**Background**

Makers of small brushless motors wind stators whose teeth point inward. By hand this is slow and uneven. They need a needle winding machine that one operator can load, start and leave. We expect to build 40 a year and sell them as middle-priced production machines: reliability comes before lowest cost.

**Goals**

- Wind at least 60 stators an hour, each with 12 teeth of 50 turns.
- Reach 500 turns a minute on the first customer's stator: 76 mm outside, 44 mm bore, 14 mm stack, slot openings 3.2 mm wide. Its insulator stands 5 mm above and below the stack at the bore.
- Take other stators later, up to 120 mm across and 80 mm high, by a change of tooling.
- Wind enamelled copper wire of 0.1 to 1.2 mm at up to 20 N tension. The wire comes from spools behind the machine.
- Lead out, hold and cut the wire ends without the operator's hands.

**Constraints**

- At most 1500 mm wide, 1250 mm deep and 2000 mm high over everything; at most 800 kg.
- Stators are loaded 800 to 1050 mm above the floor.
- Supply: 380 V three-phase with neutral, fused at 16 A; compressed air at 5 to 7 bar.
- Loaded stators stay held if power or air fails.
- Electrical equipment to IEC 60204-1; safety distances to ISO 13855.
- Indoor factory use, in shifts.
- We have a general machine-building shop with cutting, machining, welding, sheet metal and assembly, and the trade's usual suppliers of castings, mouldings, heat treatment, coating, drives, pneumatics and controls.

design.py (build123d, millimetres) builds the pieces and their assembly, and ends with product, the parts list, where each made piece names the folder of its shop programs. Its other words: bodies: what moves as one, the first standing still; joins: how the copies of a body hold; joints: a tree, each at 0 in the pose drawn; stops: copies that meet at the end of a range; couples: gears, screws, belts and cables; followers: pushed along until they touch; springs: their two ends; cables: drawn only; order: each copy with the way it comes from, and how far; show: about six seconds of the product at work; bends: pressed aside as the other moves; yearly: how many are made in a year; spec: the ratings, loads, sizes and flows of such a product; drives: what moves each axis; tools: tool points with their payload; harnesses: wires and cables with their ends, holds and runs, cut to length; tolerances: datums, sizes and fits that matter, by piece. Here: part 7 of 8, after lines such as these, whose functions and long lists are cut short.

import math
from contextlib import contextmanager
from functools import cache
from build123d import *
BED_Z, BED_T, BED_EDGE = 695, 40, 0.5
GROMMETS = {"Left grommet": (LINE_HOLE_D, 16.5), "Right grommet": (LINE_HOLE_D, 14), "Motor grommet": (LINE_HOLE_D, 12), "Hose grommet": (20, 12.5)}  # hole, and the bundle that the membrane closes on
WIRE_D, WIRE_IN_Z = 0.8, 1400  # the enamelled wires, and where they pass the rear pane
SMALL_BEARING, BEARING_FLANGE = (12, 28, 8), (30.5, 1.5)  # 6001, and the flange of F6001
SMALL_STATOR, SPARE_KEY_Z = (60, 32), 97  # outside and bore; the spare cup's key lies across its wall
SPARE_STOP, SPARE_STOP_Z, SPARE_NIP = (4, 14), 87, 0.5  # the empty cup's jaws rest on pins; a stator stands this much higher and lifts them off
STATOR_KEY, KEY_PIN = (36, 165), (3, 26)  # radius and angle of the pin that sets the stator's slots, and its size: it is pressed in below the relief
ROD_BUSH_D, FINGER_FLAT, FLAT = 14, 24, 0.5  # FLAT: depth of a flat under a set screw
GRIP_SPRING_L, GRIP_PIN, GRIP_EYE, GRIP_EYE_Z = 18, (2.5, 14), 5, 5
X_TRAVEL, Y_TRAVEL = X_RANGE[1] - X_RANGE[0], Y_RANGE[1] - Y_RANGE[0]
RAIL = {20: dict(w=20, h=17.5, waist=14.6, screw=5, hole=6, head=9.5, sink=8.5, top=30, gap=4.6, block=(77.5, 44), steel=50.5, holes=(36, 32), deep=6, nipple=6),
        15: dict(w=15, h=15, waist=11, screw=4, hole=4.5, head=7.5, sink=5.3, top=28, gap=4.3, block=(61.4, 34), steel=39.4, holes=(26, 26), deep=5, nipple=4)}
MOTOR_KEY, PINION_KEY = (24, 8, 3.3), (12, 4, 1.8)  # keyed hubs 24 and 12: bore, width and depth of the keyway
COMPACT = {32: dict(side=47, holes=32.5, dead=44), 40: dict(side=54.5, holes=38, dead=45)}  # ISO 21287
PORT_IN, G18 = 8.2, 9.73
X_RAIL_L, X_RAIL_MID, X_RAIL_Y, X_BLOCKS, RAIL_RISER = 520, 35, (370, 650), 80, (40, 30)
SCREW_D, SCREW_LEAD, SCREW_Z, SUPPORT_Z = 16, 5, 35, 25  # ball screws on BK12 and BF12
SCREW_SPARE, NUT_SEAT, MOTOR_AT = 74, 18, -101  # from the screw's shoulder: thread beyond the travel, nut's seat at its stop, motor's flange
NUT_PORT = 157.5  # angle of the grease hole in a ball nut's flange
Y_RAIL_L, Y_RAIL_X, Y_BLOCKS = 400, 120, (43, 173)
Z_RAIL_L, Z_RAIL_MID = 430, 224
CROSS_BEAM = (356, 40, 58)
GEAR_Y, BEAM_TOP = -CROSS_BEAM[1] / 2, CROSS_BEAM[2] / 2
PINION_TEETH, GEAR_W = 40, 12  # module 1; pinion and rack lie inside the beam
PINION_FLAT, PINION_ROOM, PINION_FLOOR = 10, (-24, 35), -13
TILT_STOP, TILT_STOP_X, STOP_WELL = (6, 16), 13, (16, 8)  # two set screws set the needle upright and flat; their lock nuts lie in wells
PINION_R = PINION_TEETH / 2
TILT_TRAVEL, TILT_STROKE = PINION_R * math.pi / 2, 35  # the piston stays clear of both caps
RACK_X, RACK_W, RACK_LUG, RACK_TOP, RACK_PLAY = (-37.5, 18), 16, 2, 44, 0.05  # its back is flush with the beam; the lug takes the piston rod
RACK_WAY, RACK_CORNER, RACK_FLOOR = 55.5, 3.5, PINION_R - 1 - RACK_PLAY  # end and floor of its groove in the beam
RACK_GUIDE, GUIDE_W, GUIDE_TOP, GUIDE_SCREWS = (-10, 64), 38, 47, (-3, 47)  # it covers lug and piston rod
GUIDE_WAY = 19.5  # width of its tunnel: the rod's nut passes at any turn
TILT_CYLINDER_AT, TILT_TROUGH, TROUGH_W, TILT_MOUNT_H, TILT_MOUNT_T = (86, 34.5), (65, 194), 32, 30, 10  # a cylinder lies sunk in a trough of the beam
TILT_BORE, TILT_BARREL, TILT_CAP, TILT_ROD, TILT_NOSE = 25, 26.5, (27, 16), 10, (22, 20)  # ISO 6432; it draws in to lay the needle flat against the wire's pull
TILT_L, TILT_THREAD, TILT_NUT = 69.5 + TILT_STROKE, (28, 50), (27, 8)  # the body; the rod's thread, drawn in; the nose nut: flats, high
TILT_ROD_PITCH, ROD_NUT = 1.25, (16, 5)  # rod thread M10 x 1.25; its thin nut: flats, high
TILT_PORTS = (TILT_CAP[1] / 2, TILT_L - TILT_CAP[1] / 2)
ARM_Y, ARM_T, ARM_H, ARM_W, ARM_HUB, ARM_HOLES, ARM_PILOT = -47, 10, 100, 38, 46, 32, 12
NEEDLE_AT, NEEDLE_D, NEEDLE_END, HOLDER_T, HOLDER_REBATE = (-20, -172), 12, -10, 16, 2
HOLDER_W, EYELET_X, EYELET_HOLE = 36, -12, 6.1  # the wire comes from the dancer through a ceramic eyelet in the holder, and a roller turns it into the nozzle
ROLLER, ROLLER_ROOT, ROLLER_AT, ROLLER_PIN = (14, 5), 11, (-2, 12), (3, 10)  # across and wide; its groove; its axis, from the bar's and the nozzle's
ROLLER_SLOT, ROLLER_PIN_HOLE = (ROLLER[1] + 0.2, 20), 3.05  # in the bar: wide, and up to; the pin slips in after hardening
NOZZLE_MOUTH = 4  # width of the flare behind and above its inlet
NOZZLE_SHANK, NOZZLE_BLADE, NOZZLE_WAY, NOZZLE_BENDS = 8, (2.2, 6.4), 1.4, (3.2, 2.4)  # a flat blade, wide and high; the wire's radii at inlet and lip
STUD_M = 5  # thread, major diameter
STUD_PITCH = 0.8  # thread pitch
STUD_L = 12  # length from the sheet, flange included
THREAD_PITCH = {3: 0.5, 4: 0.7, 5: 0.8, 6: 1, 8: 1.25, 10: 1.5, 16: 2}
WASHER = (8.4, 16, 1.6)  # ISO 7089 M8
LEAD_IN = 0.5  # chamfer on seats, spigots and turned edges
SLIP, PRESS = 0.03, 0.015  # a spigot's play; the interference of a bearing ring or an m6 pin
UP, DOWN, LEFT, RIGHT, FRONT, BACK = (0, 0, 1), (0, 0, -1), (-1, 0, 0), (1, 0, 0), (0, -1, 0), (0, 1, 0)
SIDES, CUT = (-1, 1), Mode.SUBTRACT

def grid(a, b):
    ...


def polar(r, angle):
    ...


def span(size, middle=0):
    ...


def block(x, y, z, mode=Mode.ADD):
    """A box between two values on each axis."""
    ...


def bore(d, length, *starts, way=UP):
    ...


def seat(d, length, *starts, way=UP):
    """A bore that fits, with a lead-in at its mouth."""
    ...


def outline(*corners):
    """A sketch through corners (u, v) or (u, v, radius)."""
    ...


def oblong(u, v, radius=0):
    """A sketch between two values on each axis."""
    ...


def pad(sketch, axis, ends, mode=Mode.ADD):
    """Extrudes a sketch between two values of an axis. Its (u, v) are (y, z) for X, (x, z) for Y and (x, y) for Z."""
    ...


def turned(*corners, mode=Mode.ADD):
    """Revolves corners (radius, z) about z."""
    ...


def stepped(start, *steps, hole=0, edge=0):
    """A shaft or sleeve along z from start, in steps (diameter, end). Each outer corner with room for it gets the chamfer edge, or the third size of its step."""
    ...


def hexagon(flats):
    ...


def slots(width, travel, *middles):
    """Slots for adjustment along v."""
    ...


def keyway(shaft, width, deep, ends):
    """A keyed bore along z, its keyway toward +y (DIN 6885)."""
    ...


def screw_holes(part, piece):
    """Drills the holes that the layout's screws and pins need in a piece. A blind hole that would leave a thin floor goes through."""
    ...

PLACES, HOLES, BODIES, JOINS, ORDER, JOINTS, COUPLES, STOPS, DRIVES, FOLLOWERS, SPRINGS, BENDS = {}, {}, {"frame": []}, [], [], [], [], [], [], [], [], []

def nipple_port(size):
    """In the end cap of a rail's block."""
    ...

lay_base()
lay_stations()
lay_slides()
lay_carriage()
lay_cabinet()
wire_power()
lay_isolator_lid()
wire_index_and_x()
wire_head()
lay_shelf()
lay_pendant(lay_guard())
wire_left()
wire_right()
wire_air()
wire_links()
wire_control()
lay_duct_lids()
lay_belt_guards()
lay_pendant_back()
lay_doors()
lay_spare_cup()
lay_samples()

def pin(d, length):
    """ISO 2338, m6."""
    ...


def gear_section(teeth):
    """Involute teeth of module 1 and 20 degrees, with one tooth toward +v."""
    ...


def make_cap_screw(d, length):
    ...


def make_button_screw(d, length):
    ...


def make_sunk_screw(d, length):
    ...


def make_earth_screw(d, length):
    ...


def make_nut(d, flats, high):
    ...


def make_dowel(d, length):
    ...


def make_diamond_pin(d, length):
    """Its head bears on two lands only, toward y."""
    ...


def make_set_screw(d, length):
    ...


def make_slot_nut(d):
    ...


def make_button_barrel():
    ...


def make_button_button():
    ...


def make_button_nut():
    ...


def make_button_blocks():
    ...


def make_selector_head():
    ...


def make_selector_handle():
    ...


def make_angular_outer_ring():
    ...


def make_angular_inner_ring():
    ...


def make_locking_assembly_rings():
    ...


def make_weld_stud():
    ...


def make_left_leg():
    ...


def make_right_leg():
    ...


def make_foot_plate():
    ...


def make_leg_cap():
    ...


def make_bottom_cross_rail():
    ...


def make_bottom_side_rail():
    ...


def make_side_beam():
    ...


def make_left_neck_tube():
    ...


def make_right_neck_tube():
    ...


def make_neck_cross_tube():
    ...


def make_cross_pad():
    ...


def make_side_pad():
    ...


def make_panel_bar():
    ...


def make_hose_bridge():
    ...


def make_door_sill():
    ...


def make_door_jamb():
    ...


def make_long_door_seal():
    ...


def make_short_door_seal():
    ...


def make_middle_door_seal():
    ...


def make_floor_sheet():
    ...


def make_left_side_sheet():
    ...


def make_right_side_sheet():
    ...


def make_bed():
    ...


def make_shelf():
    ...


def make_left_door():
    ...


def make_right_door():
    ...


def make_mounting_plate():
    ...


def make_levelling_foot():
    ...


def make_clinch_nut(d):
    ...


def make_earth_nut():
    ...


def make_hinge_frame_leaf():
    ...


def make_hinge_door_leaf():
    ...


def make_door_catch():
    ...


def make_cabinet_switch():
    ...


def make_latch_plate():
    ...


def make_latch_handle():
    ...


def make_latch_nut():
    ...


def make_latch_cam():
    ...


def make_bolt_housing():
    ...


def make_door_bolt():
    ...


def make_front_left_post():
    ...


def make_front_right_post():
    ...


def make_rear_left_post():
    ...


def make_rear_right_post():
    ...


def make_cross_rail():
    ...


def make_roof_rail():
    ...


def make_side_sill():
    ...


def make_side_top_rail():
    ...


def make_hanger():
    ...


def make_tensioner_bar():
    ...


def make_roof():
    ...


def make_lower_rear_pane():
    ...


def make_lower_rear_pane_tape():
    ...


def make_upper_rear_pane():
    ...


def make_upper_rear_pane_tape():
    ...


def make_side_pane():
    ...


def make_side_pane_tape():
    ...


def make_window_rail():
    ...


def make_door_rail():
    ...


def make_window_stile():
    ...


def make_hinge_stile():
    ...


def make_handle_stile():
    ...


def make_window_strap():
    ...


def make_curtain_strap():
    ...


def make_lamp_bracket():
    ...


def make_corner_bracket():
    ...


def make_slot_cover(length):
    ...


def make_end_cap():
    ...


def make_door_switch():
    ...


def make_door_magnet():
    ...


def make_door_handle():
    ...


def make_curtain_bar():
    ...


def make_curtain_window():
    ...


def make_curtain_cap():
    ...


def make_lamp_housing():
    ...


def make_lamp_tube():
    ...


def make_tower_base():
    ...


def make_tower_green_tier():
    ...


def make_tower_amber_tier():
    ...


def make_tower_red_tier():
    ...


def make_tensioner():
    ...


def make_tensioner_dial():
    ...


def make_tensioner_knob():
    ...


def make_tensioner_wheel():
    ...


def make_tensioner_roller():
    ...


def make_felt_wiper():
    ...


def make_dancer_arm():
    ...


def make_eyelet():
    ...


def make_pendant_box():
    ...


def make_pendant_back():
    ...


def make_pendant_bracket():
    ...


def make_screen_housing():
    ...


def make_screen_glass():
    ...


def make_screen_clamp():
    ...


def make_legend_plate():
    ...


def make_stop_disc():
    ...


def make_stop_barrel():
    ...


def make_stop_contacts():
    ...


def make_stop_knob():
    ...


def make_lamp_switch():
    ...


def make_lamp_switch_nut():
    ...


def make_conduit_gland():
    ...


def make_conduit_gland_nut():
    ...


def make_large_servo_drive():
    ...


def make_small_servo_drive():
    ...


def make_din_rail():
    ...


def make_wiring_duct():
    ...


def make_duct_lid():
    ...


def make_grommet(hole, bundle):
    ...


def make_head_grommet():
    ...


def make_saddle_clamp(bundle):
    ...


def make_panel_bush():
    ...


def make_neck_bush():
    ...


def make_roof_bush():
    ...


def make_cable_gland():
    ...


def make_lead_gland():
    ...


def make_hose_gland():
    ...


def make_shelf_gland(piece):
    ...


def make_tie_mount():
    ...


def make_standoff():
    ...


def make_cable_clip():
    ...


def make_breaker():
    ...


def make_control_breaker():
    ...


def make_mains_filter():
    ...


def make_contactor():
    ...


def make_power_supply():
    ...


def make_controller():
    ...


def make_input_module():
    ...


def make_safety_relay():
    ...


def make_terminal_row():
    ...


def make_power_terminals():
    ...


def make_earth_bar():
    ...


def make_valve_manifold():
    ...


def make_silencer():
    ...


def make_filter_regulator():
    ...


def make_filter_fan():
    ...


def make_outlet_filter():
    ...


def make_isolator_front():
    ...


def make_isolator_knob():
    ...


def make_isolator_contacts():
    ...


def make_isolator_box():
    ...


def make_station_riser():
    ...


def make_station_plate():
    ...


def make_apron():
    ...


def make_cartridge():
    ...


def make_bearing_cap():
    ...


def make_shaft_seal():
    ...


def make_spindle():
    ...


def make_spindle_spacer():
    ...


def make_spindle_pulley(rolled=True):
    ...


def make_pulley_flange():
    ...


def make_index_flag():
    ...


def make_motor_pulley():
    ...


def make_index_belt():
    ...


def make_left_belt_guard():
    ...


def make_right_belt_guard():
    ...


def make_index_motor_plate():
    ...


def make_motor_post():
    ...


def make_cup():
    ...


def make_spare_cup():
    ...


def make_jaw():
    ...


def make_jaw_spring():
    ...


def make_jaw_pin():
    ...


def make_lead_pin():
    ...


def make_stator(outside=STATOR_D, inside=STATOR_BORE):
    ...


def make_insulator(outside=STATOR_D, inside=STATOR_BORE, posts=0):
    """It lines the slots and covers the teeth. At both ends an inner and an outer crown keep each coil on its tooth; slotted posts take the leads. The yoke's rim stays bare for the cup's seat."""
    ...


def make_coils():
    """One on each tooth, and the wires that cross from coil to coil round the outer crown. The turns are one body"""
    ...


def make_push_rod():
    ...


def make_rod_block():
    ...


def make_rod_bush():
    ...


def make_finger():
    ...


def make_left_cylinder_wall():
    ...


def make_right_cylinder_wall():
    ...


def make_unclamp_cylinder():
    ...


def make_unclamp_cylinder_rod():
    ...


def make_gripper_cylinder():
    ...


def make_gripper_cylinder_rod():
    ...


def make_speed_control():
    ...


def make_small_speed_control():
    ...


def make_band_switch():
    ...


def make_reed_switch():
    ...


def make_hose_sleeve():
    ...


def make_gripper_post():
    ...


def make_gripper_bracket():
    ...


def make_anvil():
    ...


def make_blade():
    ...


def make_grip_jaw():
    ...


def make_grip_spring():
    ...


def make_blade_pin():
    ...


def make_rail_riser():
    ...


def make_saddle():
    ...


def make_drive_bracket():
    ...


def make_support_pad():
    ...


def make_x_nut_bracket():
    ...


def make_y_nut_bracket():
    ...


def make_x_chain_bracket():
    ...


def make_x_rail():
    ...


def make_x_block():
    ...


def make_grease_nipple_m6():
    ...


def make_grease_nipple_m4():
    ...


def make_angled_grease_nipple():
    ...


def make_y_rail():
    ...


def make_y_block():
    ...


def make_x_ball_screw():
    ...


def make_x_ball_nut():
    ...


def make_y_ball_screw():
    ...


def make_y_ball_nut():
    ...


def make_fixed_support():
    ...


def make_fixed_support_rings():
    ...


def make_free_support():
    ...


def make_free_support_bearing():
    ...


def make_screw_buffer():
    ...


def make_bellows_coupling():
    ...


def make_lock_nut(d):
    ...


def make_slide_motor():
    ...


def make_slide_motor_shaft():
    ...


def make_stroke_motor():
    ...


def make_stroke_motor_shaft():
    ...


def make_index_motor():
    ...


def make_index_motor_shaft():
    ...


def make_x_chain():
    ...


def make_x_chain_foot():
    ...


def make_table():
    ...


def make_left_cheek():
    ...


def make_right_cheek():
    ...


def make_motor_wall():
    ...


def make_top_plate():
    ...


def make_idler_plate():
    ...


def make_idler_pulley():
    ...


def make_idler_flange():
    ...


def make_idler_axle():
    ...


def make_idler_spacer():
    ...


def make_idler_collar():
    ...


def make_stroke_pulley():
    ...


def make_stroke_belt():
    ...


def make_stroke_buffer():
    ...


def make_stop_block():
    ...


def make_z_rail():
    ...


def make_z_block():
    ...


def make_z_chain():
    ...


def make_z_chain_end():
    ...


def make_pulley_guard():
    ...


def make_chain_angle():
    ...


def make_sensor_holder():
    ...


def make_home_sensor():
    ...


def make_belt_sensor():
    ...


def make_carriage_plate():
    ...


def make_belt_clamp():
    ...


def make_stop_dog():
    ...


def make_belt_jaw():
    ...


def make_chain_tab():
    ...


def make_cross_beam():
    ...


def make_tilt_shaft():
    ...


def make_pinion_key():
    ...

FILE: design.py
def make_pinion():
    """A sector: each of its two flats meets a stop screw."""
    with BuildPart() as part:
        pad(gear_section(PINION_TEETH), "Z", span(GEAR_W))
        pad(outline((-2 * PINION_R, -PINION_FLAT), (PINION_FLAT, -PINION_FLAT, PINION_FLAT), (PINION_FLAT, 2 * PINION_R), (-2 * PINION_R, 2 * PINION_R)), "Z", span(GEAR_W), Mode.INTERSECT)
        keyway(*PINION_KEY, span(GEAR_W))
    return part.part


def make_pinion_spacer():
    with BuildPart() as part:
        stepped(0, (17, -GEAR_Y - SMALL_BEARING[2] - GEAR_W / 2), hole=12.1, edge=0.3)
    return part.part


def make_rack():
    with BuildPart() as part:
        block(RACK_X, span(RACK_W), (PINION_R - 1, BEAM_TOP - RACK_PLAY))
        pad(oblong((RACK_LUG, RACK_X[1]), span(RACK_W), RACK_CORNER), "Z", (PINION_R, RACK_TOP))
        with BuildSketch(Plane.XZ):
            with Locations(*[(k * math.pi, PINION_R - 1) for k in range(round(RACK_X[0] / math.pi), math.ceil(RACK_X[1] / math.pi) + 1)]):
                Trapezoid(math.pi / 2 + 2 * math.tan(math.radians(20)) + 0.04, 2.25, 70, align=(Align.CENTER, Align.MIN))
        extrude(amount=RACK_W, both=True, mode=CUT)
        screw_holes(part, "Rack")
    return part.part


def make_rack_guide():
    with BuildPart() as part:
        pad(oblong(RACK_GUIDE, span(GUIDE_W), 2), "Z", (BEAM_TOP, GUIDE_TOP))
        pad(oblong((RACK_LUG - 2, 2 * RACK_GUIDE[1]), span(GUIDE_WAY), RACK_CORNER), "Z", (BEAM_TOP, RACK_TOP + RACK_PLAY), CUT)
        screw_holes(part, "Rack guide")
    return part.part


def make_cylinder_mount():
    with BuildPart() as part:
        block((-TILT_MOUNT_T, 0), span(CROSS_BEAM[1]), span(TILT_MOUNT_H))
        screw_holes(part, "Cylinder mount")
    return part.part


def make_tilt_cylinder():
    with BuildPart() as part:
        across, cap = TILT_CAP
        stepped(-TILT_L, (across, cap - TILT_L, 1), (TILT_BARREL, -cap), (across, 0), TILT_NOSE)
        bore(TILT_BORE, TILT_L - 2 * cap, (0, 0, -cap), way=DOWN)
        bore(TILT_ROD + 0.06, cap + TILT_NOSE[1], (0, 0, -cap))
        bore(G18, 6, *[(0, across / 2, -z) for z in TILT_PORTS], way=FRONT)
    return part.part


def make_tilt_cylinder_rod():
    with BuildPart() as part:
        stepped(TILT_CAP[1] - TILT_L, (TILT_BORE - 0.1, -TILT_CAP[1] - TILT_STROKE), (TILT_ROD, TILT_THREAD[1]))
    return part.part


def make_nose_nut():
    with BuildPart() as part:
        pad(hexagon(TILT_NUT[0]), "Z", (0, TILT_NUT[1]))
        bore(TILT_NOSE[0], TILT_NUT[1])
    return part.part


def make_washer_m8():
    with BuildPart() as part:
        stepped(0, WASHER[1:], hole=WASHER[0])
    return part.part


def make_needle_arm():
    with BuildPart() as part:
        hub, top = ARM_HUB / 2, ARM_H + HOLDER_REBATE
        pad(outline((-ARM_W, -hub), (hub, -hub, 4), (hub, hub, 4), (0, hub + 12, 6.5), (0, top), (-ARM_W, top)), "Y", (-ARM_T, 0))
        seat(ARM_PILOT, ARM_T, way=FRONT)
        screw_holes(part, "Needle arm")
    return part.part


def make_needle_holder():
    with BuildPart() as part:
        root, half = ARM_Y - NEEDLE_AT[1], HOLDER_W / 2
        pad(outline((-half, -13, 6), (half, -13, 6), (half, root), (-half, root)), "Z", (0, HOLDER_T))
        block(span(40), (root - ARM_T, root), (0, HOLDER_REBATE), CUT)  # sets it square on the arm
        seat(NEEDLE_D, HOLDER_T)
        bore(20, HOLDER_T, *[(0, y, 0) for y in (22, 47, 72, 97)])
        screw_holes(part, "Needle holder")
    return part.part


def make_needle_bar():
    with BuildPart() as part:
        top, radius = ARM_H + HOLDER_T, (NEEDLE_D - 0.02) / 2
        turned((0, NEEDLE_END), (4, NEEDLE_END), (radius, NEEDLE_END + 2), (radius, top - LEAD_IN), (radius - LEAD_IN, top), (0, top))
        bore(NOZZLE_SHANK, NEEDLE_D, (-NEEDLE_D / 2, 0, 0), way=RIGHT)
        pad(slots(*ROLLER_SLOT, (0, ROLLER_SLOT[1] / 2)), "X", span(NEEDLE_D), CUT)
        bore(ROLLER_PIN_HOLE, NEEDLE_D, (ROLLER_AT[0], -NEEDLE_D / 2, ROLLER_AT[1]), way=BACK)
        block(span(NEEDLE_D), (-NEEDLE_D, FLAT - NEEDLE_D / 2), span(10, top - HOLDER_T / 2), CUT)  # flat for the set screw
        screw_holes(part, "Needle bar")
    return part.part


def make_nozzle():
    with BuildPart() as part:
        (back, shoulder), way, rim = span(NEEDLE_D, NEEDLE_AT[0]), NOZZLE_WAY / 2, NOZZLE_SHANK / 2
        (inlet, lip), turn = NOZZLE_BENDS, NEEDLE_AT[0] + WIRE_D / 2
        stepped(back, (NOZZLE_SHANK - 2 * SLIP, shoulder, LEAD_IN), (NOZZLE_SHANK + 1, shoulder + 2))
        pad(oblong(span(NOZZLE_BLADE[1]), span(NOZZLE_BLADE[0]), 0.3), "Z", (shoulder, 0))
        collar = part.faces().filter_by(Plane.XY).sort_by(Axis.Z)[-2]
        fillet(collar.inner_wires()[0].edges(), 1)
        pad(outline((-rim, back - 1), (-rim, back), (-way, back, inlet), (-way, 0, lip), (-rim, 0), (-rim, 1), (rim, 1), (rim, 0), (way, 0, lip), (way, turn, inlet), (rim, turn), (rim, back - 1)),
            "Y", span(NOZZLE_WAY), CUT)  # open above, to the roller, and behind, for threading
        pad(outline((rim - 2, -way), (rim, -NOZZLE_MOUTH / 2), (rim, NOZZLE_MOUTH / 2), (rim - 2, way)), "Z", (back, turn), CUT)  # flares lead the wire in
        pad(outline((-way, back + 3), (-NOZZLE_MOUTH / 2, back), (NOZZLE_MOUTH / 2, back), (way, back + 3)), "X", span(NOZZLE_SHANK), CUT)
        block((-rim, FLAT - rim), span(NOZZLE_SHANK), span(6, NEEDLE_AT[0]), CUT)  # the set screw on this flat keeps the blade upright
    return part.part


def make_needle_roller():
    with BuildPart() as part:
        rim, half, hole = ROLLER[0] / 2, ROLLER[1] / 2, ROLLER_PIN[0] / 2 + SLIP
        turned((hole, -half), (rim, -half), (rim, 0.3 - half), (ROLLER_ROOT / 2 - 0.2, 0, 0.6), (rim, half - 0.3), (rim, half), (hole, half))
    return part.part


def make_roller_pin():
    with BuildPart() as part:
        pin(*ROLLER_PIN)
    return part.part


def make_bearing_6001_outer_ring():
    with BuildPart() as part:
        stepped(0, SMALL_BEARING[1:], hole=17.2)
    return part.part


def make_bearing_f6001_outer_ring():
    with BuildPart() as part:
        stepped(0, BEARING_FLANGE, SMALL_BEARING[1:], hole=17.2)
    return part.part


def make_bearing_6001_inner_ring():
    with BuildPart() as part:
        stepped(0, (17.1, SMALL_BEARING[2]), hole=SMALL_BEARING[0])
    return part.part


# ======== Assembly

def copies(piece, shape):
    return [place * shape for place in PLACES[piece]]


if __name__ == "__main__":
    assembly = Compound(children=[
        *copies("Left leg", make_left_leg()),  # Left leg
        *copies("Right leg", make_right_leg()),  # Right leg
        *copies("Foot plate", make_foot_plate()),  # Foot plate
        *copies("Leg cap", make_leg_cap()),  # Leg cap
        *copies("Bottom cross rail", make_bottom_cross_rail()),  # Bottom cross rail
        *copies("Bottom side rail", make_bottom_side_rail()),  # Bottom side rail
        *copies("Side beam", make_side_beam()),  # Side beam
        *copies("Left neck tube", make_left_neck_tube()),  # Left neck tube
        *copies("Right neck tube", make_right_neck_tube()),  # Right neck tube
        *copies("Neck cross tube", make_neck_cross_tube()),  # Neck cross tube
        *copies("Cross pad", make_cross_pad()),  # Cross pad
        *copies("Side pad", make_side_pad()),  # Side pad
        *copies("Panel bar", make_panel_bar()),  # Panel bar
        *copies("Door sill", make_door_sill()),  # Door sill
        *copies("Door jamb", make_door_jamb()),  # Door jamb
        *copies("Floor sheet", make_floor_sheet()),  # Floor sheet
        *copies("Hose bridge", make_hose_bridge()),  # Hose bridge
        *copies("Left side sheet", make_left_side_sheet()),  # Left side sheet
        *copies("Right side sheet", make_right_side_sheet()),  # Right side sheet
        *copies("Bed", make_bed()),  # Bed
        *copies("Shelf", make_shelf()),  # Shelf
        *copies("Left door", make_left_door()),  # Left door
        *copies("Right door", make_right_door()),  # Right door
        *copies("Mounting plate", make_mounting_plate()),  # Mounting plate
        *copies("Levelling foot", make_levelling_foot()),  # Levelling foot
        *copies("Foot nut", make_nut(16, 24, 14.8)),  # Foot nut
        *copies("Clinch nut M4", make_clinch_nut(4)),  # Clinch nut M4
        *copies("Clinch nut M5", make_clinch_nut(5)),  # Clinch nut M5
        *copies("Earth stud", make_weld_stud()),  # Earth stud
        *copies("Earth nut", make_earth_nut()),  # Earth nut
        *copies("Earth screw M5x10", make_earth_screw(5, 10)),  # Earth screw M5x10
        *copies("Hinge frame leaf", make_hinge_frame_leaf()),  # Hinge frame leaf
        *copies("Hinge door leaf", make_hinge_door_leaf()),  # Hinge door leaf
        *copies("Door catch", make_door_catch()),  # Door catch
        *copies("Long door seal", make_long_door_seal()),  # Long door seal
        *copies("Short door seal", make_short_door_seal()),  # Short door seal

        *copies("Middle door seal", make_middle_door_seal()),  # Middle door seal
        *copies("Cabinet switch", make_cabinet_switch()),  # Cabinet switch
        *copies("Latch plate", make_latch_plate()),  # Latch plate
        *copies("Latch handle", make_latch_handle()),  # Latch handle
        *copies("Latch nut", make_latch_nut()),  # Latch nut
        *copies("Latch cam", make_latch_cam()),  # Latch cam
        *copies("Bolt housing", make_bolt_housing()),  # Bolt housing
        *copies("Door bolt", make_door_bolt()),  # Door bolt
        *copies("Front left post", make_front_left_post()),  # Front left post
        *copies("Front right post", make_front_right_post()),  # Front right post
        *copies("Rear left post", make_rear_left_post()),  # Rear left post
        *copies("Rear right post", make_rear_right_post()),  # Rear right post
        *copies("Cross rail", make_cross_rail()),  # Cross rail
        *copies("Roof rail", make_roof_rail()),  # Roof rail
        *copies("Side sill", make_side_sill()),  # Side sill
        *copies("Side top rail", make_side_top_rail()),  # Side top rail
        *copies("Hanger", make_hanger()),  # Hanger
        *copies("Tensioner bar", make_tensioner_bar()),  # Tensioner bar
        *copies("Roof", make_roof()),  # Roof
        *copies("Lower rear pane", make_lower_rear_pane()),  # Lower rear pane
        *copies("Lower rear pane tape", make_lower_rear_pane_tape()),  # Lower rear pane tape
        *copies("Upper rear pane", make_upper_rear_pane()),  # Upper rear pane
        *copies("Upper rear pane tape", make_upper_rear_pane_tape()),  # Upper rear pane tape
        *copies("Side pane", make_side_pane()),  # Side pane
        *copies("Side pane tape", make_side_pane_tape()),  # Side pane tape
        *copies("Window rail", make_window_rail()),  # Window rail
        *copies("Door rail", make_door_rail()),  # Door rail
        *copies("Window stile", make_window_stile()),  # Window stile
        *copies("Hinge stile", make_hinge_stile()),  # Hinge stile
        *copies("Handle stile", make_handle_stile()),  # Handle stile
        *copies("Window strap", make_window_strap()),  # Window strap
        *copies("Curtain strap", make_curtain_strap()),  # Curtain strap
        *copies("Lamp bracket", make_lamp_bracket()),  # Lamp bracket
        *copies("Corner bracket", make_corner_bracket()),  # Corner bracket
        *copies("End cap", make_end_cap()),  # End cap
        *copies("Slot cover 218", make_slot_cover(218)),  # Slot cover 218
        *copies("Slot cover 143", make_slot_cover(143)),  # Slot cover 143
        *copies("Slot cover 592", make_slot_cover(592)),  # Slot cover 592
        *copies("Slot cover 738", make_slot_cover(738)),  # Slot cover 738
        *copies("Slot cover 820", make_slot_cover(820)),  # Slot cover 820
        *copies("Slot cover 878", make_slot_cover(878)),  # Slot cover 878
        *copies("Slot cover 900", make_slot_cover(900)),  # Slot cover 900
        *copies("Door switch", make_door_switch()),  # Door switch
        *copies("Door magnet", make_door_magnet()),  # Door magnet
        *copies("Door handle", make_door_handle()),  # Door handle
        *copies("Curtain bar", make_curtain_bar()),  # Curtain bar
        *copies("Curtain window", make_curtain_window()),  # Curtain window
        *copies("Curtain cap", make_curtain_cap()),  # Curtain cap
        *copies("Lamp housing", make_lamp_housing()),  # Lamp housing
        *copies("Lamp tube", make_lamp_tube()),  # Lamp tube
        *copies("Tower base", make_tower_base()),  # Tower base
        *copies("Tower green tier", make_tower_green_tier()),  # Tower green tier
        *copies("Tower amber tier", make_tower_amber_tier()),  # Tower amber tier
        *copies("Tower red tier", make_tower_red_tier()),  # Tower red tier
        *copies("Tensioner", make_tensioner()),  # Tensioner
        *copies("Tensioner dial", make_tensioner_dial()),  # Tensioner dial
        *copies("Tensioner knob", make_tensioner_knob()),  # Tensioner knob
        *copies("Tensioner wheel", make_tensioner_wheel()),  # Tensioner wheel
        *copies("Tensioner roller", make_tensioner_roller()),  # Tensioner roller
        *copies("Felt wiper", make_felt_wiper()),  # Felt wiper
        *copies("Dancer arm", make_dancer_arm()),  # Dancer arm
        *copies("Eyelet", make_eyelet()),  # Eyelet
        *copies("Pendant box", make_pendant_box()),  # Pendant box
        *copies("Pendant back", make_pendant_back()),  # Pendant back
        *copies("Pendant bracket", make_pendant_bracket()),  # Pendant bracket
        *copies("Screen housing", make_screen_housing()),  # Screen housing
        *copies("Screen glass", make_screen_glass()),  # Screen glass
        *copies("Screen clamp", make_screen_clamp()),  # Screen clamp
        *copies("Legend plate", make_legend_plate()),  # Legend plate
        *copies("Stop disc", make_stop_disc()),  # Stop disc
        *copies("Button barrel", make_button_barrel()),  # Button barrel
        *copies("Button nut", make_button_nut()),  # Button nut
        *copies("Button contacts", make_button_blocks()),  # Button contacts
        *copies("Green cap", make_button_button()),  # Green cap
        *copies("Red cap", make_button_button()),  # Red cap
        *copies("Yellow cap", make_button_button()),  # Yellow cap
        *copies("Selector barrel", make_selector_head()),  # Selector barrel
        *copies("Selector contacts", make_stop_contacts()),  # Selector contacts
        *copies("Selector knob", make_selector_handle()),  # Selector knob
        *copies("Stop barrel", make_stop_barrel()),  # Stop barrel
        *copies("Stop contacts", make_stop_contacts()),  # Stop contacts
        *copies("Stop knob", make_stop_knob()),  # Stop knob
        *copies("Lamp switch", make_lamp_switch()),  # Lamp switch
        *copies("Lamp switch nut", make_lamp_switch_nut()),  # Lamp switch nut
        *copies("Conduit gland", make_conduit_gland()),  # Conduit gland
        *copies("Conduit gland nut", make_conduit_gland_nut()),  # Conduit gland nut
        *copies("Large servo drive", make_large_servo_drive()),  # Large servo drive
        *copies("Small servo drive", make_small_servo_drive()),  # Small servo drive
        *copies("DIN rail", make_din_rail()),  # DIN rail
        *copies("Wiring duct", make_wiring_duct()),  # Wiring duct
        *copies("Duct lid", make_duct_lid()),  # Duct lid
        *copies("Head grommet", make_head_grommet()),  # Head grommet
        *copies("Left grommet", make_grommet(*GROMMETS["Left grommet"])),  # Left grommet
        *copies("Right grommet", make_grommet(*GROMMETS["Right grommet"])),  # Right grommet
        *copies("Motor grommet", make_grommet(*GROMMETS["Motor grommet"])),  # Motor grommet
        *copies("Hose grommet", make_grommet(*GROMMETS["Hose grommet"])),  # Hose grommet
        *copies("Panel bush", make_panel_bush()),  # Panel bush
        *copies("Neck bush", make_neck_bush()),  # Neck bush
        *copies("Roof bush", make_roof_bush()),  # Roof bush
        *copies("Cable gland", make_cable_gland()),  # Cable gland
        *copies("Hose gland", make_hose_gland()),  # Hose gland
        *copies("Left shelf gland", make_shelf_gland("Left shelf gland")),  # Left shelf gland
        *copies("Right shelf gland", make_shelf_gland("Right shelf gland")),  # Right shelf gland
        *copies("Lead gland", make_lead_gland()),  # Lead gland
        *copies("Tie mount", make_tie_mount()),  # Tie mount
        *copies("Saddle clamp 13", make_saddle_clamp(13)),  # Saddle clamp 13
        *copies("Saddle clamp 18", make_saddle_clamp(18)),  # Saddle clamp 18
        *copies("Saddle clamp 21", make_saddle_clamp(21)),  # Saddle clamp 21
        *copies("Standoff", make_standoff()),  # Standoff
        *copies("Cable clip", make_cable_clip()),  # Cable clip
        *copies("Breaker", make_breaker()),  # Breaker
        *copies("Control breaker", make_control_breaker()),  # Control breaker
        *copies("Mains filter", make_mains_filter()),  # Mains filter
        *copies("Contactor", make_contactor()),  # Contactor
        *copies("Power supply", make_power_supply()),  # Power supply
        *copies("Controller", make_controller()),  # Controller
        *copies("Input module", make_input_module()),  # Input module
        *copies("Safety relay", make_safety_relay()),  # Safety relay
        *copies("Terminal row", make_terminal_row()),  # Terminal row
        *copies("Power terminals", make_power_terminals()),  # Power terminals
        *copies("Earth bar", make_earth_bar()),  # Earth bar
        *copies("Valve manifold", make_valve_manifold()),  # Valve manifold
        *copies("Silencer", make_silencer()),  # Silencer
        *copies("Filter regulator", make_filter_regulator()),  # Filter regulator
        *copies("Filter fan", make_filter_fan()),  # Filter fan
        *copies("Outlet filter", make_outlet_filter()),  # Outlet filter
        *copies("Isolator front", make_isolator_front()),  # Isolator front
        *copies("Isolator knob", make_isolator_knob()),  # Isolator knob
        *copies("Isolator contacts", make_isolator_contacts()),  # Isolator contacts
        *copies("Isolator box", make_isolator_box()),  # Isolator box
        *copies("Station riser", make_station_riser()),  # Station riser
        *copies("Station plate", make_station_plate()),  # Station plate
        *copies("Apron", make_apron()),  # Apron
        *copies("Cartridge", make_cartridge()),  # Cartridge
        *copies("Bearing cap", make_bearing_cap()),  # Bearing cap
        *copies("Spindle", make_spindle()),  # Spindle
        *copies("Spindle spacer", make_spindle_spacer()),  # Spindle spacer
        *copies("Spindle pulley", make_spindle_pulley()),  # Spindle pulley
        *copies("Pulley flange", make_pulley_flange()),  # Pulley flange
        *copies("Index flag", make_index_flag()),  # Index flag
        *copies("Locking assembly", make_locking_assembly_rings()),  # Locking assembly
        *copies("Motor pulley", make_motor_pulley()),  # Motor pulley
        *copies("Index belt", make_index_belt()),  # Index belt
        *copies("Index motor plate", make_index_motor_plate()),  # Index motor plate
        *copies("Left belt guard", make_left_belt_guard()),  # Left belt guard
        *copies("Right belt guard", make_right_belt_guard()),  # Right belt guard
        *copies("Motor post", make_motor_post()),  # Motor post
        *copies("Cup", make_cup()),  # Cup
        *copies("Spare cup", make_spare_cup()),  # Spare cup
        *copies("Jaw", make_jaw()),  # Jaw
        *copies("Jaw spring", make_jaw_spring()),  # Jaw spring
        *copies("Jaw pin", make_jaw_pin()),  # Jaw pin
        *copies("Lead pin", make_lead_pin()),  # Lead pin
        *copies("Stator", make_stator()),  # Stator
        *copies("Unwound stator", make_stator()),  # Unwound stator
        *copies("Black insulator", make_insulator(posts=6)),  # Black insulator
        *copies("Wound stator", make_stator()),  # Wound stator
        *copies("Coil former", make_insulator()),  # Coil former
        *copies("Coils", make_coils()),  # Coils
        *copies("Insulated stator", make_stator(*SMALL_STATOR)),  # Insulated stator
        *copies("White insulator", make_insulator(*SMALL_STATOR, posts=4)),  # White insulator
        *copies("Push rod", make_push_rod()),  # Push rod
        *copies("Rod block", make_rod_block()),  # Rod block
        *copies("Rod bush", make_rod_bush()),  # Rod bush
        *copies("Finger", make_finger()),  # Finger
        *copies("Left cylinder wall", make_left_cylinder_wall()),  # Left cylinder wall
        *copies("Right cylinder wall", make_right_cylinder_wall()),  # Right cylinder wall
        *copies("Unclamp cylinder", make_unclamp_cylinder()),  # Unclamp cylinder
        *copies("Unclamp cylinder rod", make_unclamp_cylinder_rod()),  # Unclamp cylinder rod
        *copies("Gripper cylinder", make_gripper_cylinder()),  # Gripper cylinder
        *copies("Gripper cylinder rod", make_gripper_cylinder_rod()),  # Gripper cylinder rod
        *copies("Speed control", make_speed_control()),  # Speed control
        *copies("Small speed control", make_small_speed_control()),  # Small speed control
        *copies("Band switch", make_band_switch()),  # Band switch
        *copies("Reed switch", make_reed_switch()),  # Reed switch
        *copies("Hose sleeve", make_hose_sleeve()),  # Hose sleeve
        *copies("Gripper post", make_gripper_post()),  # Gripper post
        *copies("Gripper bracket", make_gripper_bracket()),  # Gripper bracket
        *copies("Anvil", make_anvil()),  # Anvil
        *copies("Blade", make_blade()),  # Blade
        *copies("Grip jaw", make_grip_jaw()),  # Grip jaw
        *copies("Grip spring", make_grip_spring()),  # Grip spring
        *copies("Grip pin", make_dowel(*GRIP_PIN)),  # Grip pin
        *copies("Blade pin", make_blade_pin()),  # Blade pin
        *copies("Rail riser", make_rail_riser()),  # Rail riser
        *copies("Saddle", make_saddle()),  # Saddle
        *copies("Drive bracket", make_drive_bracket()),  # Drive bracket
        *copies("Support pad", make_support_pad()),  # Support pad
        *copies("X nut bracket", make_x_nut_bracket()),  # X nut bracket
        *copies("Y nut bracket", make_y_nut_bracket()),  # Y nut bracket
        *copies("X chain bracket", make_x_chain_bracket()),  # X chain bracket
        *copies("X rail", make_x_rail()),  # X rail
        *copies("X block", make_x_block()),  # X block
        *copies("Grease nipple M6", make_grease_nipple_m6()),  # Grease nipple M6
        *copies("Grease nipple M4", make_grease_nipple_m4()),  # Grease nipple M4
        *copies("Angled grease nipple", make_angled_grease_nipple()),  # Angled grease nipple
        *copies("Y rail", make_y_rail()),  # Y rail
        *copies("Y block", make_y_block()),  # Y block
        *copies("X ball screw", make_x_ball_screw()),  # X ball screw
        *copies("X ball nut", make_x_ball_nut()),  # X ball nut
        *copies("Y ball screw", make_y_ball_screw()),  # Y ball screw
        *copies("Y ball nut", make_y_ball_nut()),  # Y ball nut
        *copies("Fixed support", make_fixed_support()),  # Fixed support
        *copies("Fixed support rings", make_fixed_support_rings()),  # Fixed support rings
        *copies("Free support", make_free_support()),  # Free support
        *copies("Free support bearing", make_free_support_bearing()),  # Free support bearing
        *copies("Screw buffer", make_screw_buffer()),  # Screw buffer
        *copies("Bellows coupling", make_bellows_coupling()),  # Bellows coupling
        *copies("Lock nut M12", make_lock_nut(12)),  # Lock nut M12
        *copies("Lock nut M25", make_lock_nut(25)),  # Lock nut M25
        *copies("Slide motor", make_slide_motor()),  # Slide motor
        *copies("Slide motor shaft", make_slide_motor_shaft()),  # Slide motor shaft
        *copies("Stroke motor", make_stroke_motor()),  # Stroke motor
        *copies("Stroke motor shaft", make_stroke_motor_shaft()),  # Stroke motor shaft
        *copies("Index motor", make_index_motor()),  # Index motor
        *copies("Index motor shaft", make_index_motor_shaft()),  # Index motor shaft
        *copies("X chain", make_x_chain()),  # X chain
        *copies("X chain foot", make_x_chain_foot()),  # X chain foot
        *copies("Table", make_table()),  # Table
        *copies("Left cheek", make_left_cheek()),  # Left cheek
        *copies("Right cheek", make_right_cheek()),  # Right cheek
        *copies("Motor wall", make_motor_wall()),  # Motor wall
        *copies("Top plate", make_top_plate()),  # Top plate
        *copies("Idler plate", make_idler_plate()),  # Idler plate
        *copies("Idler pulley", make_idler_pulley()),  # Idler pulley
        *copies("Idler flange", make_idler_flange()),  # Idler flange
        *copies("Idler axle", make_idler_axle()),  # Idler axle
        *copies("Idler spacer", make_idler_spacer()),  # Idler spacer
        *copies("Idler collar", make_idler_collar()),  # Idler collar
        *copies("Stroke pulley", make_stroke_pulley()),  # Stroke pulley
        *copies("Pulley guard", make_pulley_guard()),  # Pulley guard
        *copies("Stroke belt", make_stroke_belt()),  # Stroke belt
        *copies("Stroke buffer", make_stroke_buffer()),  # Stroke buffer
        *copies("Stop block", make_stop_block()),  # Stop block
        *copies("Z rail", make_z_rail()),  # Z rail
        *copies("Z block", make_z_block()),  # Z block
        *copies("Z chain", make_z_chain()),  # Z chain
        *copies("Z chain end", make_z_chain_end()),  # Z chain end
        *copies("Chain angle", make_chain_angle()),  # Chain angle
        *copies("Sensor holder", make_sensor_holder()),  # Sensor holder
        *copies("Home sensor", make_home_sensor()),  # Home sensor
        *copies("Belt sensor", make_belt_sensor()),  # Belt sensor
        *copies("Sensor nut", make_nut(8, 13, 4)),  # Sensor nut
        *copies("Jack nut", make_nut(8, 13, 4)),  # Jack nut
        *copies("Carriage plate", make_carriage_plate()),  # Carriage plate
        *copies("Belt clamp", make_belt_clamp()),  # Belt clamp
        *copies("Stop dog", make_stop_dog()),  # Stop dog
        *copies("Belt jaw", make_belt_jaw()),  # Belt jaw
        *copies("Chain tab", make_chain_tab()),  # Chain tab
        *copies("Cross beam", make_cross_beam()),  # Cross beam
        *copies("Tilt shaft", make_tilt_shaft()),  # Tilt shaft
        *copies("Pinion key", make_pinion_key()),  # Pinion key
        *copies("Pinion", make_pinion()),  # Pinion
        *copies("Pinion spacer", make_pinion_spacer()),  # Pinion spacer
        *copies("Rack", make_rack()),  # Rack
        *copies("Rack guide", make_rack_guide()),  # Rack guide
        *copies("Cylinder mount", make_cylinder_mount()),  # Cylinder mount
        *copies("Tilt cylinder", make_tilt_cylinder()),  # Tilt cylinder
        *copies("Tilt cylinder rod", make_tilt_cylinder_rod()),  # Tilt cylinder rod
        *copies("Rod nut", make_nut(TILT_ROD, *ROD_NUT)),  # Rod nut
        *copies("Stop nut", make_nut(6, 10, 3.2)),  # Stop nut
        *copies("Nose nut", make_nose_nut()),  # Nose nut
        *copies("Washer M8", make_washer_m8()),  # Washer M8
        *copies("Needle arm", make_needle_arm()),  # Needle arm
        *copies("Needle holder", make_needle_holder()),  # Needle holder
        *copies("Needle bar", make_needle_bar()),  # Needle bar
        *copies("Nozzle", make_nozzle()),  # Nozzle
        *copies("Needle roller", make_needle_roller()),  # Needle roller
        *copies("Roller pin", make_roller_pin()),  # Roller pin
        *copies("Bearing 6001 outer ring", make_bearing_6001_outer_ring()),  # Bearing 6001 outer ring
        *copies("Bearing 6001 inner ring", make_bearing_6001_inner_ring()),  # Bearing 6001 inner ring
        *copies("Bearing F6001 outer ring", make_bearing_f6001_outer_ring()),  # Bearing F6001 outer ring
        *copies("Bearing F6001 inner ring", make_bearing_6001_inner_ring()),  # Bearing F6001 inner ring
        *copies("Bearing 7005 outer ring", make_angular_outer_ring()),  # Bearing 7005 outer ring
        *copies("Bearing 7005 inner ring", make_angular_inner_ring()),  # Bearing 7005 inner ring
        *copies("Shaft seal", make_shaft_seal()),  # Shaft seal
        *copies("Button screw M3x6", make_button_screw(3, 6)),  # Button screw M3x6
        *copies("Button screw M4x6", make_button_screw(4, 6)),  # Button screw M4x6
        *copies("Button screw M4x8", make_button_screw(4, 8)),  # Button screw M4x8
        *copies("Button screw M4x10", make_button_screw(4, 10)),  # Button screw M4x10
        *copies("Button screw M5x8", make_button_screw(5, 8)),  # Button screw M5x8
        *copies("Button screw M5x12", make_button_screw(5, 12)),  # Button screw M5x12
        *copies("Button screw M5x14", make_button_screw(5, 14)),  # Button screw M5x14
        *copies("Button screw M5x16", make_button_screw(5, 16)),  # Button screw M5x16
        *copies("Button screw M5x25", make_button_screw(5, 25)),  # Button screw M5x25
        *copies("Button screw M6x14", make_button_screw(6, 14)),  # Button screw M6x14
        *copies("Button screw M6x16", make_button_screw(6, 16)),  # Button screw M6x16
        *copies("Button screw M6x20", make_button_screw(6, 20)),  # Button screw M6x20
        *copies("Button screw M8x16", make_button_screw(8, 16)),  # Button screw M8x16
        *copies("Button screw M8x25", make_button_screw(8, 25)),  # Button screw M8x25
        *copies("Cap screw M4x8", make_cap_screw(4, 8)),  # Cap screw M4x8
        *copies("Cap screw M4x10", make_cap_screw(4, 10)),  # Cap screw M4x10
        *copies("Cap screw M4x12", make_cap_screw(4, 12)),  # Cap screw M4x12
        *copies("Cap screw M4x16", make_cap_screw(4, 16)),  # Cap screw M4x16
        *copies("Cap screw M4x20", make_cap_screw(4, 20)),  # Cap screw M4x20
        *copies("Cap screw M4x25", make_cap_screw(4, 25)),  # Cap screw M4x25
        *copies("Cap screw M4x30", make_cap_screw(4, 30)),  # Cap screw M4x30
        *copies("Cap screw M4x40", make_cap_screw(4, 40)),  # Cap screw M4x40
        *copies("Cap screw M5x10", make_cap_screw(5, 10)),  # Cap screw M5x10
        *copies("Cap screw M5x12", make_cap_screw(5, 12)),  # Cap screw M5x12
        *copies("Cap screw M5x16", make_cap_screw(5, 16)),  # Cap screw M5x16
        *copies("Cap screw M5x20", make_cap_screw(5, 20)),  # Cap screw M5x20
        *copies("Cap screw M5x45", make_cap_screw(5, 45)),  # Cap screw M5x45
        *copies("Cap screw M6x10", make_cap_screw(6, 10)),  # Cap screw M6x10
        *copies("Cap screw M6x16", make_cap_screw(6, 16)),  # Cap screw M6x16
        *copies("Cap screw M6x20", make_cap_screw(6, 20)),  # Cap screw M6x20
        *copies("Cap screw M6x25", make_cap_screw(6, 25)),  # Cap screw M6x25
        *copies("Cap screw M6x30", make_cap_screw(6, 30)),  # Cap screw M6x30
        *copies("Cap screw M6x35", make_cap_screw(6, 35)),  # Cap screw M6x35
        *copies("Cap screw M6x50", make_cap_screw(6, 50)),  # Cap screw M6x50
        *copies("Cap screw M6x55", make_cap_screw(6, 55)),  # Cap screw M6x55
        *copies("Cap screw M8x25", make_cap_screw(8, 25)),  # Cap screw M8x25
        *copies("Cap screw M8x30", make_cap_screw(8, 30)),  # Cap screw M8x30
        *copies("Cap screw M8x35", make_cap_screw(8, 35)),  # Cap screw M8x35
        *copies("Cap screw M8x40", make_cap_screw(8, 40)),  # Cap screw M8x40
        *copies("Cap screw M8x45", make_cap_screw(8, 45)),  # Cap screw M8x45
        *copies("Cap screw M10x40", make_cap_screw(10, 40)),  # Cap screw M10x40
        *copies("Cap screw M10x100", make_cap_screw(10, 100)),  # Cap screw M10x100
        *copies("Dowel 3x6", make_dowel(3, 6)),  # Dowel 3x6
        *copies("Dowel 3x26", make_dowel(*KEY_PIN)),  # Dowel 3x26
        *copies("Dowel 4x10", make_dowel(4, 10)),  # Dowel 4x10
        *copies("Dowel 4x14", make_dowel(*SPARE_STOP)),  # Dowel 4x14
        *copies("Dowel 5x12", make_dowel(5, 12)),  # Dowel 5x12
        *copies("Dowel 6x16", make_dowel(6, 16)),  # Dowel 6x16
        *copies("Dowel 8x20", make_dowel(8, 20)),  # Dowel 8x20
        *copies("Dowel 8x24", make_dowel(8, 24)),  # Dowel 8x24
        *copies("Diamond pin 6x16", make_diamond_pin(6, 16)),  # Diamond pin 6x16
        *copies("Diamond pin 8x20", make_diamond_pin(8, 20)),  # Diamond pin 8x20
        *copies("Diamond pin 8x24", make_diamond_pin(8, 24)),  # Diamond pin 8x24
        *copies("Set screw M5x6", make_set_screw(5, 6)),  # Set screw M5x6
        *copies("Set screw M6x16", make_set_screw(*TILT_STOP)),  # Set screw M6x16
        *copies("Sunk screw M3x10", make_sunk_screw(3, 10)),  # Sunk screw M3x10
        *copies("Sunk screw M3x12", make_sunk_screw(3, 12)),  # Sunk screw M3x12
        *copies("Nut M3", make_nut(3, 5.5, 2.4)),  # Nut M3
        *copies("Slot nut M5", make_slot_nut(5)),  # Slot nut M5
        *copies("Slot nut M6", make_slot_nut(6)),  # Slot nut M6
    ])


# ======== Product

def thread(is_male, d, pitch, start, end):
    return {"male": is_male, "d": d, "pitch": pitch, "from": list(start), "to": list(end)}


def male(d, pitch, start, end):
    return [thread(True, d, pitch, (0, 0, start), (0, 0, end))]


def female(d, pitch, start, end):
    return [thread(False, d, pitch, (0, 0, start), (0, 0, end))]


def tapped(piece):
    return [thread(False, h["d"], h["pitch"], h["at"], Vector(h["at"]) + Vector(h["along"]) * h["depth"]) for h in HOLES[piece] if h["kind"] == "tap"]


def block_threads(size):
    r = RAIL[size]
    return [thread(False, r["screw"], THREAD_PITCH[r["screw"]], (u, v, r["top"]), (u, v, r["top"] - r["deep"])) for u, v in grid(*r["holes"])] + [
        thread(False, r["nipple"], THREAD_PITCH[r["nipple"]], nipple_port(size), Vector(nipple_port(size)) - (7.5, 0, 0))]


def nut_threads():
    return female(SCREW_D, SCREW_LEAD, -10, 40) + [thread(False, 6, 1, *[(*polar(r, NUT_PORT), -5) for r in (24, 16.5)])]


def compact_threads(size, stroke):
    c = COMPACT[size]
    return ([thread(False, 6, 1, (u, v, 0), (u, v, -16)) for u, v in grid(c["holes"], c["holes"])]
            + [thread(False, G18, 0.907, (c["side"] / 2, 0, -z), (c["side"] / 2 - 6, 0, -z)) for z in (PORT_IN, c["dead"] + stroke - PORT_IN)])


def made(folder, material, finish, **more):
    return {"folder": folder, "material": material, "finish": finish, **more}


def bought(name, material, finish, grams, **more):
    return {"bought": name, "material": material, "finish": finish, "grams": grams, **more}


S235, DC01, C45, STAINLESS = "mild steel S235", "steel DC01", "steel C45", "stainless steel 304"
AL6061, AL6063, AL7075 = "aluminium 6061-T6", "aluminium 6063-T6", "aluminium 7075-T6"
WHITE, GREY, BLACK, DARK_AMBER = "#e4e8e6 paint", "#a9aa9c paint", "black plastic", "#3d1f10 plastic"
ALU, NICKEL, BRUSHED, STEEL, GROUND, BLACKENED = "aluminium", "nickel", "stainless steel", "bright steel", "ground steel", "blackened steel"
X_GUIDE, Y_GUIDE = (f"profile rail and carriage 20, standard, {length} long, 17.8 kN" for length in (X_RAIL_L, Y_RAIL_L))
Z_GUIDE = f"profile rail and carriage 15, standard, {Z_RAIL_L} long, 11.4 kN"
X_SCREW, Y_SCREW = (f"ball screw and nut 16 x 5, thread {travel + SCREW_SPARE} long, 13.5 kN" for travel in (X_TRAVEL, Y_TRAVEL))
X_CARRIER = "drag chain 26 x 45 inside, R 75, travel 250, with end brackets"
Z_CARRIER = "drag chain 10 x 15 inside, R 48, travel 190, with end brackets"
SMALL_SERVO, LARGE_SERVO = "AC servo motor 60 flange, 0.4 kW, 3000 rpm, plain shaft", "AC servo motor 130 flange, 3 kW, 2000 rpm"
TILT_UNIT = "round air cylinder 25 x 35, short end cap, magnetic piston, 295 N at 6 bar"
UNWOUND, WOUND, INSULATED = "stator 76 x 44 x 14, 12 slots, with end insulators", "stator 76 x 44 x 14, 12 slots, wound", "stator 60 x 32 x 14, 12 slots, with end insulators"
UNCLAMP_UNIT = "air cylinder ISO 21287, 32 x 25, magnetic piston, 483 N at 6 bar"
GRIPPER_UNIT = "air cylinder ISO 21287, 40 x 10, magnetic piston, 754 N at 6 bar"
ANGULAR = "angular contact bearing 7005, 25 x 47 x 12, 15 deg, P4, of a matched pair with light preload, greased for life"
FLANGED = "flanged ball bearing F6001-2Z, 12 x 28 x 8, flange 30.5"
TENSIONER = "magnetic wire tensioner with brake and sprung dancer arm, 0.5 to 25 N"
LATCH = "quarter-turn handle latch with key and cam"
DOOR_BOLT = "weld-on barrel bolt 8 x 60 with ball detent"
CURTAIN = "light curtain bar, 14 mm resolution, 380 high, type 4, 24 V"
TOWER = "light tower 50 mm, 3 segments, short foot, LED 24 V"
SCREEN_UNIT = "touch panel 7 inch, front 206 x 150, cut-out 192 x 138, 24 V 6 W"
BUTTON = "industrial push button 22 mm, momentary, raised, 1 NO + 1 NC"
SELECTOR = "selector switch 22 mm, 2 positions, maintained, 1 NO on a screw-on carrier"
STOP = "emergency stop button 22 mm, 34 mm head, twist release, 2 NC"
ISOLATOR = "enclosed main isolator switch 3-pole 25 A 400 V with neutral and earth terminals, lockable, IP65"
FASTENERS = {"Cap screw": "ISO4762", "Button screw": "ISO7380", "Sunk screw": "ISO10642", "Set screw": "ISO4026", "Dowel": "ISO2338"}

PIECES = {
    "Left leg": made("left_leg", S235, WHITE),
    "Right leg": made("right_leg", S235, WHITE),
    "Foot plate": made("foot_plate", S235, WHITE),
    "Leg cap": made("leg_cap", S235, WHITE),
    "Bottom cross rail": made("bottom_cross_rail", S235, WHITE),
    "Bottom side rail": made("bottom_side_rail", S235, WHITE),
    "Side beam": made("side_beam", S235, WHITE),
    "Left neck tube": made("left_neck_tube", S235, WHITE),
    "Right neck tube": made("right_neck_tube", S235, WHITE),
    "Neck cross tube": made("neck_cross_tube", S235, WHITE),
    "Cross pad": made("cross_pad", S235, WHITE),
    "Side pad": made("side_pad", S235, WHITE),
    "Panel bar": made("panel_bar", S235, WHITE),
    "Door sill": made("door_sill", S235, WHITE),
    "Door jamb": made("door_jamb", S235, WHITE),
    "Floor sheet": made("floor_sheet", DC01, WHITE),
    "Hose bridge": made("hose_bridge", DC01, WHITE),
    "Left side sheet": made("left_side_sheet", DC01, WHITE),
    "Right side sheet": made("right_side_sheet", DC01, WHITE),
    "Bed": made("bed", S235, NICKEL, threads=[t for t in tapped("Bed") if t["from"][2] == -BED_T]),
    "Shelf": made("shelf", STAINLESS, BRUSHED),
    "Left door": made("left_door", DC01, WHITE),
    "Right door": made("right_door", DC01, WHITE),
    "Mounting plate": made("mounting_plate", S235, "zinc steel"),
    "Levelling foot": bought("levelling foot M16 x 100, steel base 70", "mild steel", "zinc steel", 420, threads=male(16, 2, 35, 135)),
    "Foot nut": {"bought": "ISO4032 M16", "finish": "zinc steel"},
    "Clinch nut M4": {"bought": "CLINCH M4"},
    "Clinch nut M5": {"bought": "CLINCH M5"},
    "Earth stud": bought("weld stud M5 x 12, ISO 13918 PT, steel 4.8, copper plated", S235, "copper", 1.62, threads=male(STUD_M, STUD_PITCH, 2, STUD_L)),
    "Earth nut": bought("serrated flange nut M5 for an earth stud", "mild steel", "zinc steel", 2, threads=female(STUD_M, STUD_PITCH, 0, 5)),
    "Earth screw M5x10": bought("earth screw M5 x 10 with serrated flange", "mild steel", "zinc steel", 4, threads=male(5, 0.8, 0, -10)),
    "Hinge frame leaf": bought("cabinet hinge 50 x 50, die-cast", "zinc", "chrome", 55),
    "Hinge door leaf": bought("cabinet hinge 50 x 50, die-cast", "zinc", "chrome", 45),
    "Door catch": bought("magnetic door catch, 50 N", "pa6", BLACK, 30),
    "Long door seal": bought("self-adhesive foam tape 6 x 5, soft (5 kPa), 828 long", "EPDM foam", "black rubber", 4),
    "Short door seal": bought("self-adhesive foam tape 6 x 5, soft (5 kPa), 450 long", "EPDM foam", "black rubber", 2),
    "Middle door seal": bought("self-adhesive foam tape 6 x 4, soft (5 kPa), 462 long", "EPDM foam", "black rubber", 2),
    "Cabinet switch": bought("plunger safety switch 30 wide, two positive-break contacts, with lead", "zinc", "black paint", 70),
    "Latch plate": bought(LATCH, "zinc", "chrome", 90, threads=male(22, 1.5, -2, -20)),
    "Latch handle": bought(LATCH, "zinc", "chrome", 70),
    "Latch nut": bought(LATCH, "mild steel", "zinc steel", 8, threads=female(22, 1.5, 0, -5)),
    "Latch cam": bought(LATCH, "mild steel", "zinc steel", 20),
    "Bolt housing": bought(DOOR_BOLT, "mild steel", WHITE, 85),
    "Door bolt": bought(DOOR_BOLT, "mild steel", "zinc steel", 35),
    "Front left post": made("front_left_post", AL6063, ALU),
    "Front right post": made("front_right_post", AL6063, ALU),
    "Rear left post": made("rear_left_post", AL6063, ALU),
    "Rear right post": made("rear_right_post", AL6063, ALU),
    "Cross rail": made("cross_rail", AL6063, ALU),
    "Roof rail": made("roof_rail", AL6063, ALU),
    "Side sill": made("side_sill", AL6063, ALU),
    "Side top rail": made("side_top_rail", AL6063, ALU),
    "Hanger": made("hanger", AL6063, ALU),
    "Tensioner bar": made("tensioner_bar", AL6063, ALU),
    "Roof": made("roof", "aluminium 5052-H32", "#8c8c88 paint"),
    "Lower rear pane": made("lower_rear_pane", "PC", DARK_AMBER),
    "Lower rear pane tape": bought("self-adhesive foam tape 6 x 3, soft (5 kPa), 1720 long", "EPDM foam", "black rubber", 5),
    "Upper rear pane": made("upper_rear_pane", "PC", DARK_AMBER),
    "Upper rear pane tape": bought("self-adhesive foam tape 6 x 3, soft (5 kPa), 1745 long", "EPDM foam", "black rubber", 5),
    "Side pane": made("side_pane", "PC", "#b8944a plastic"),
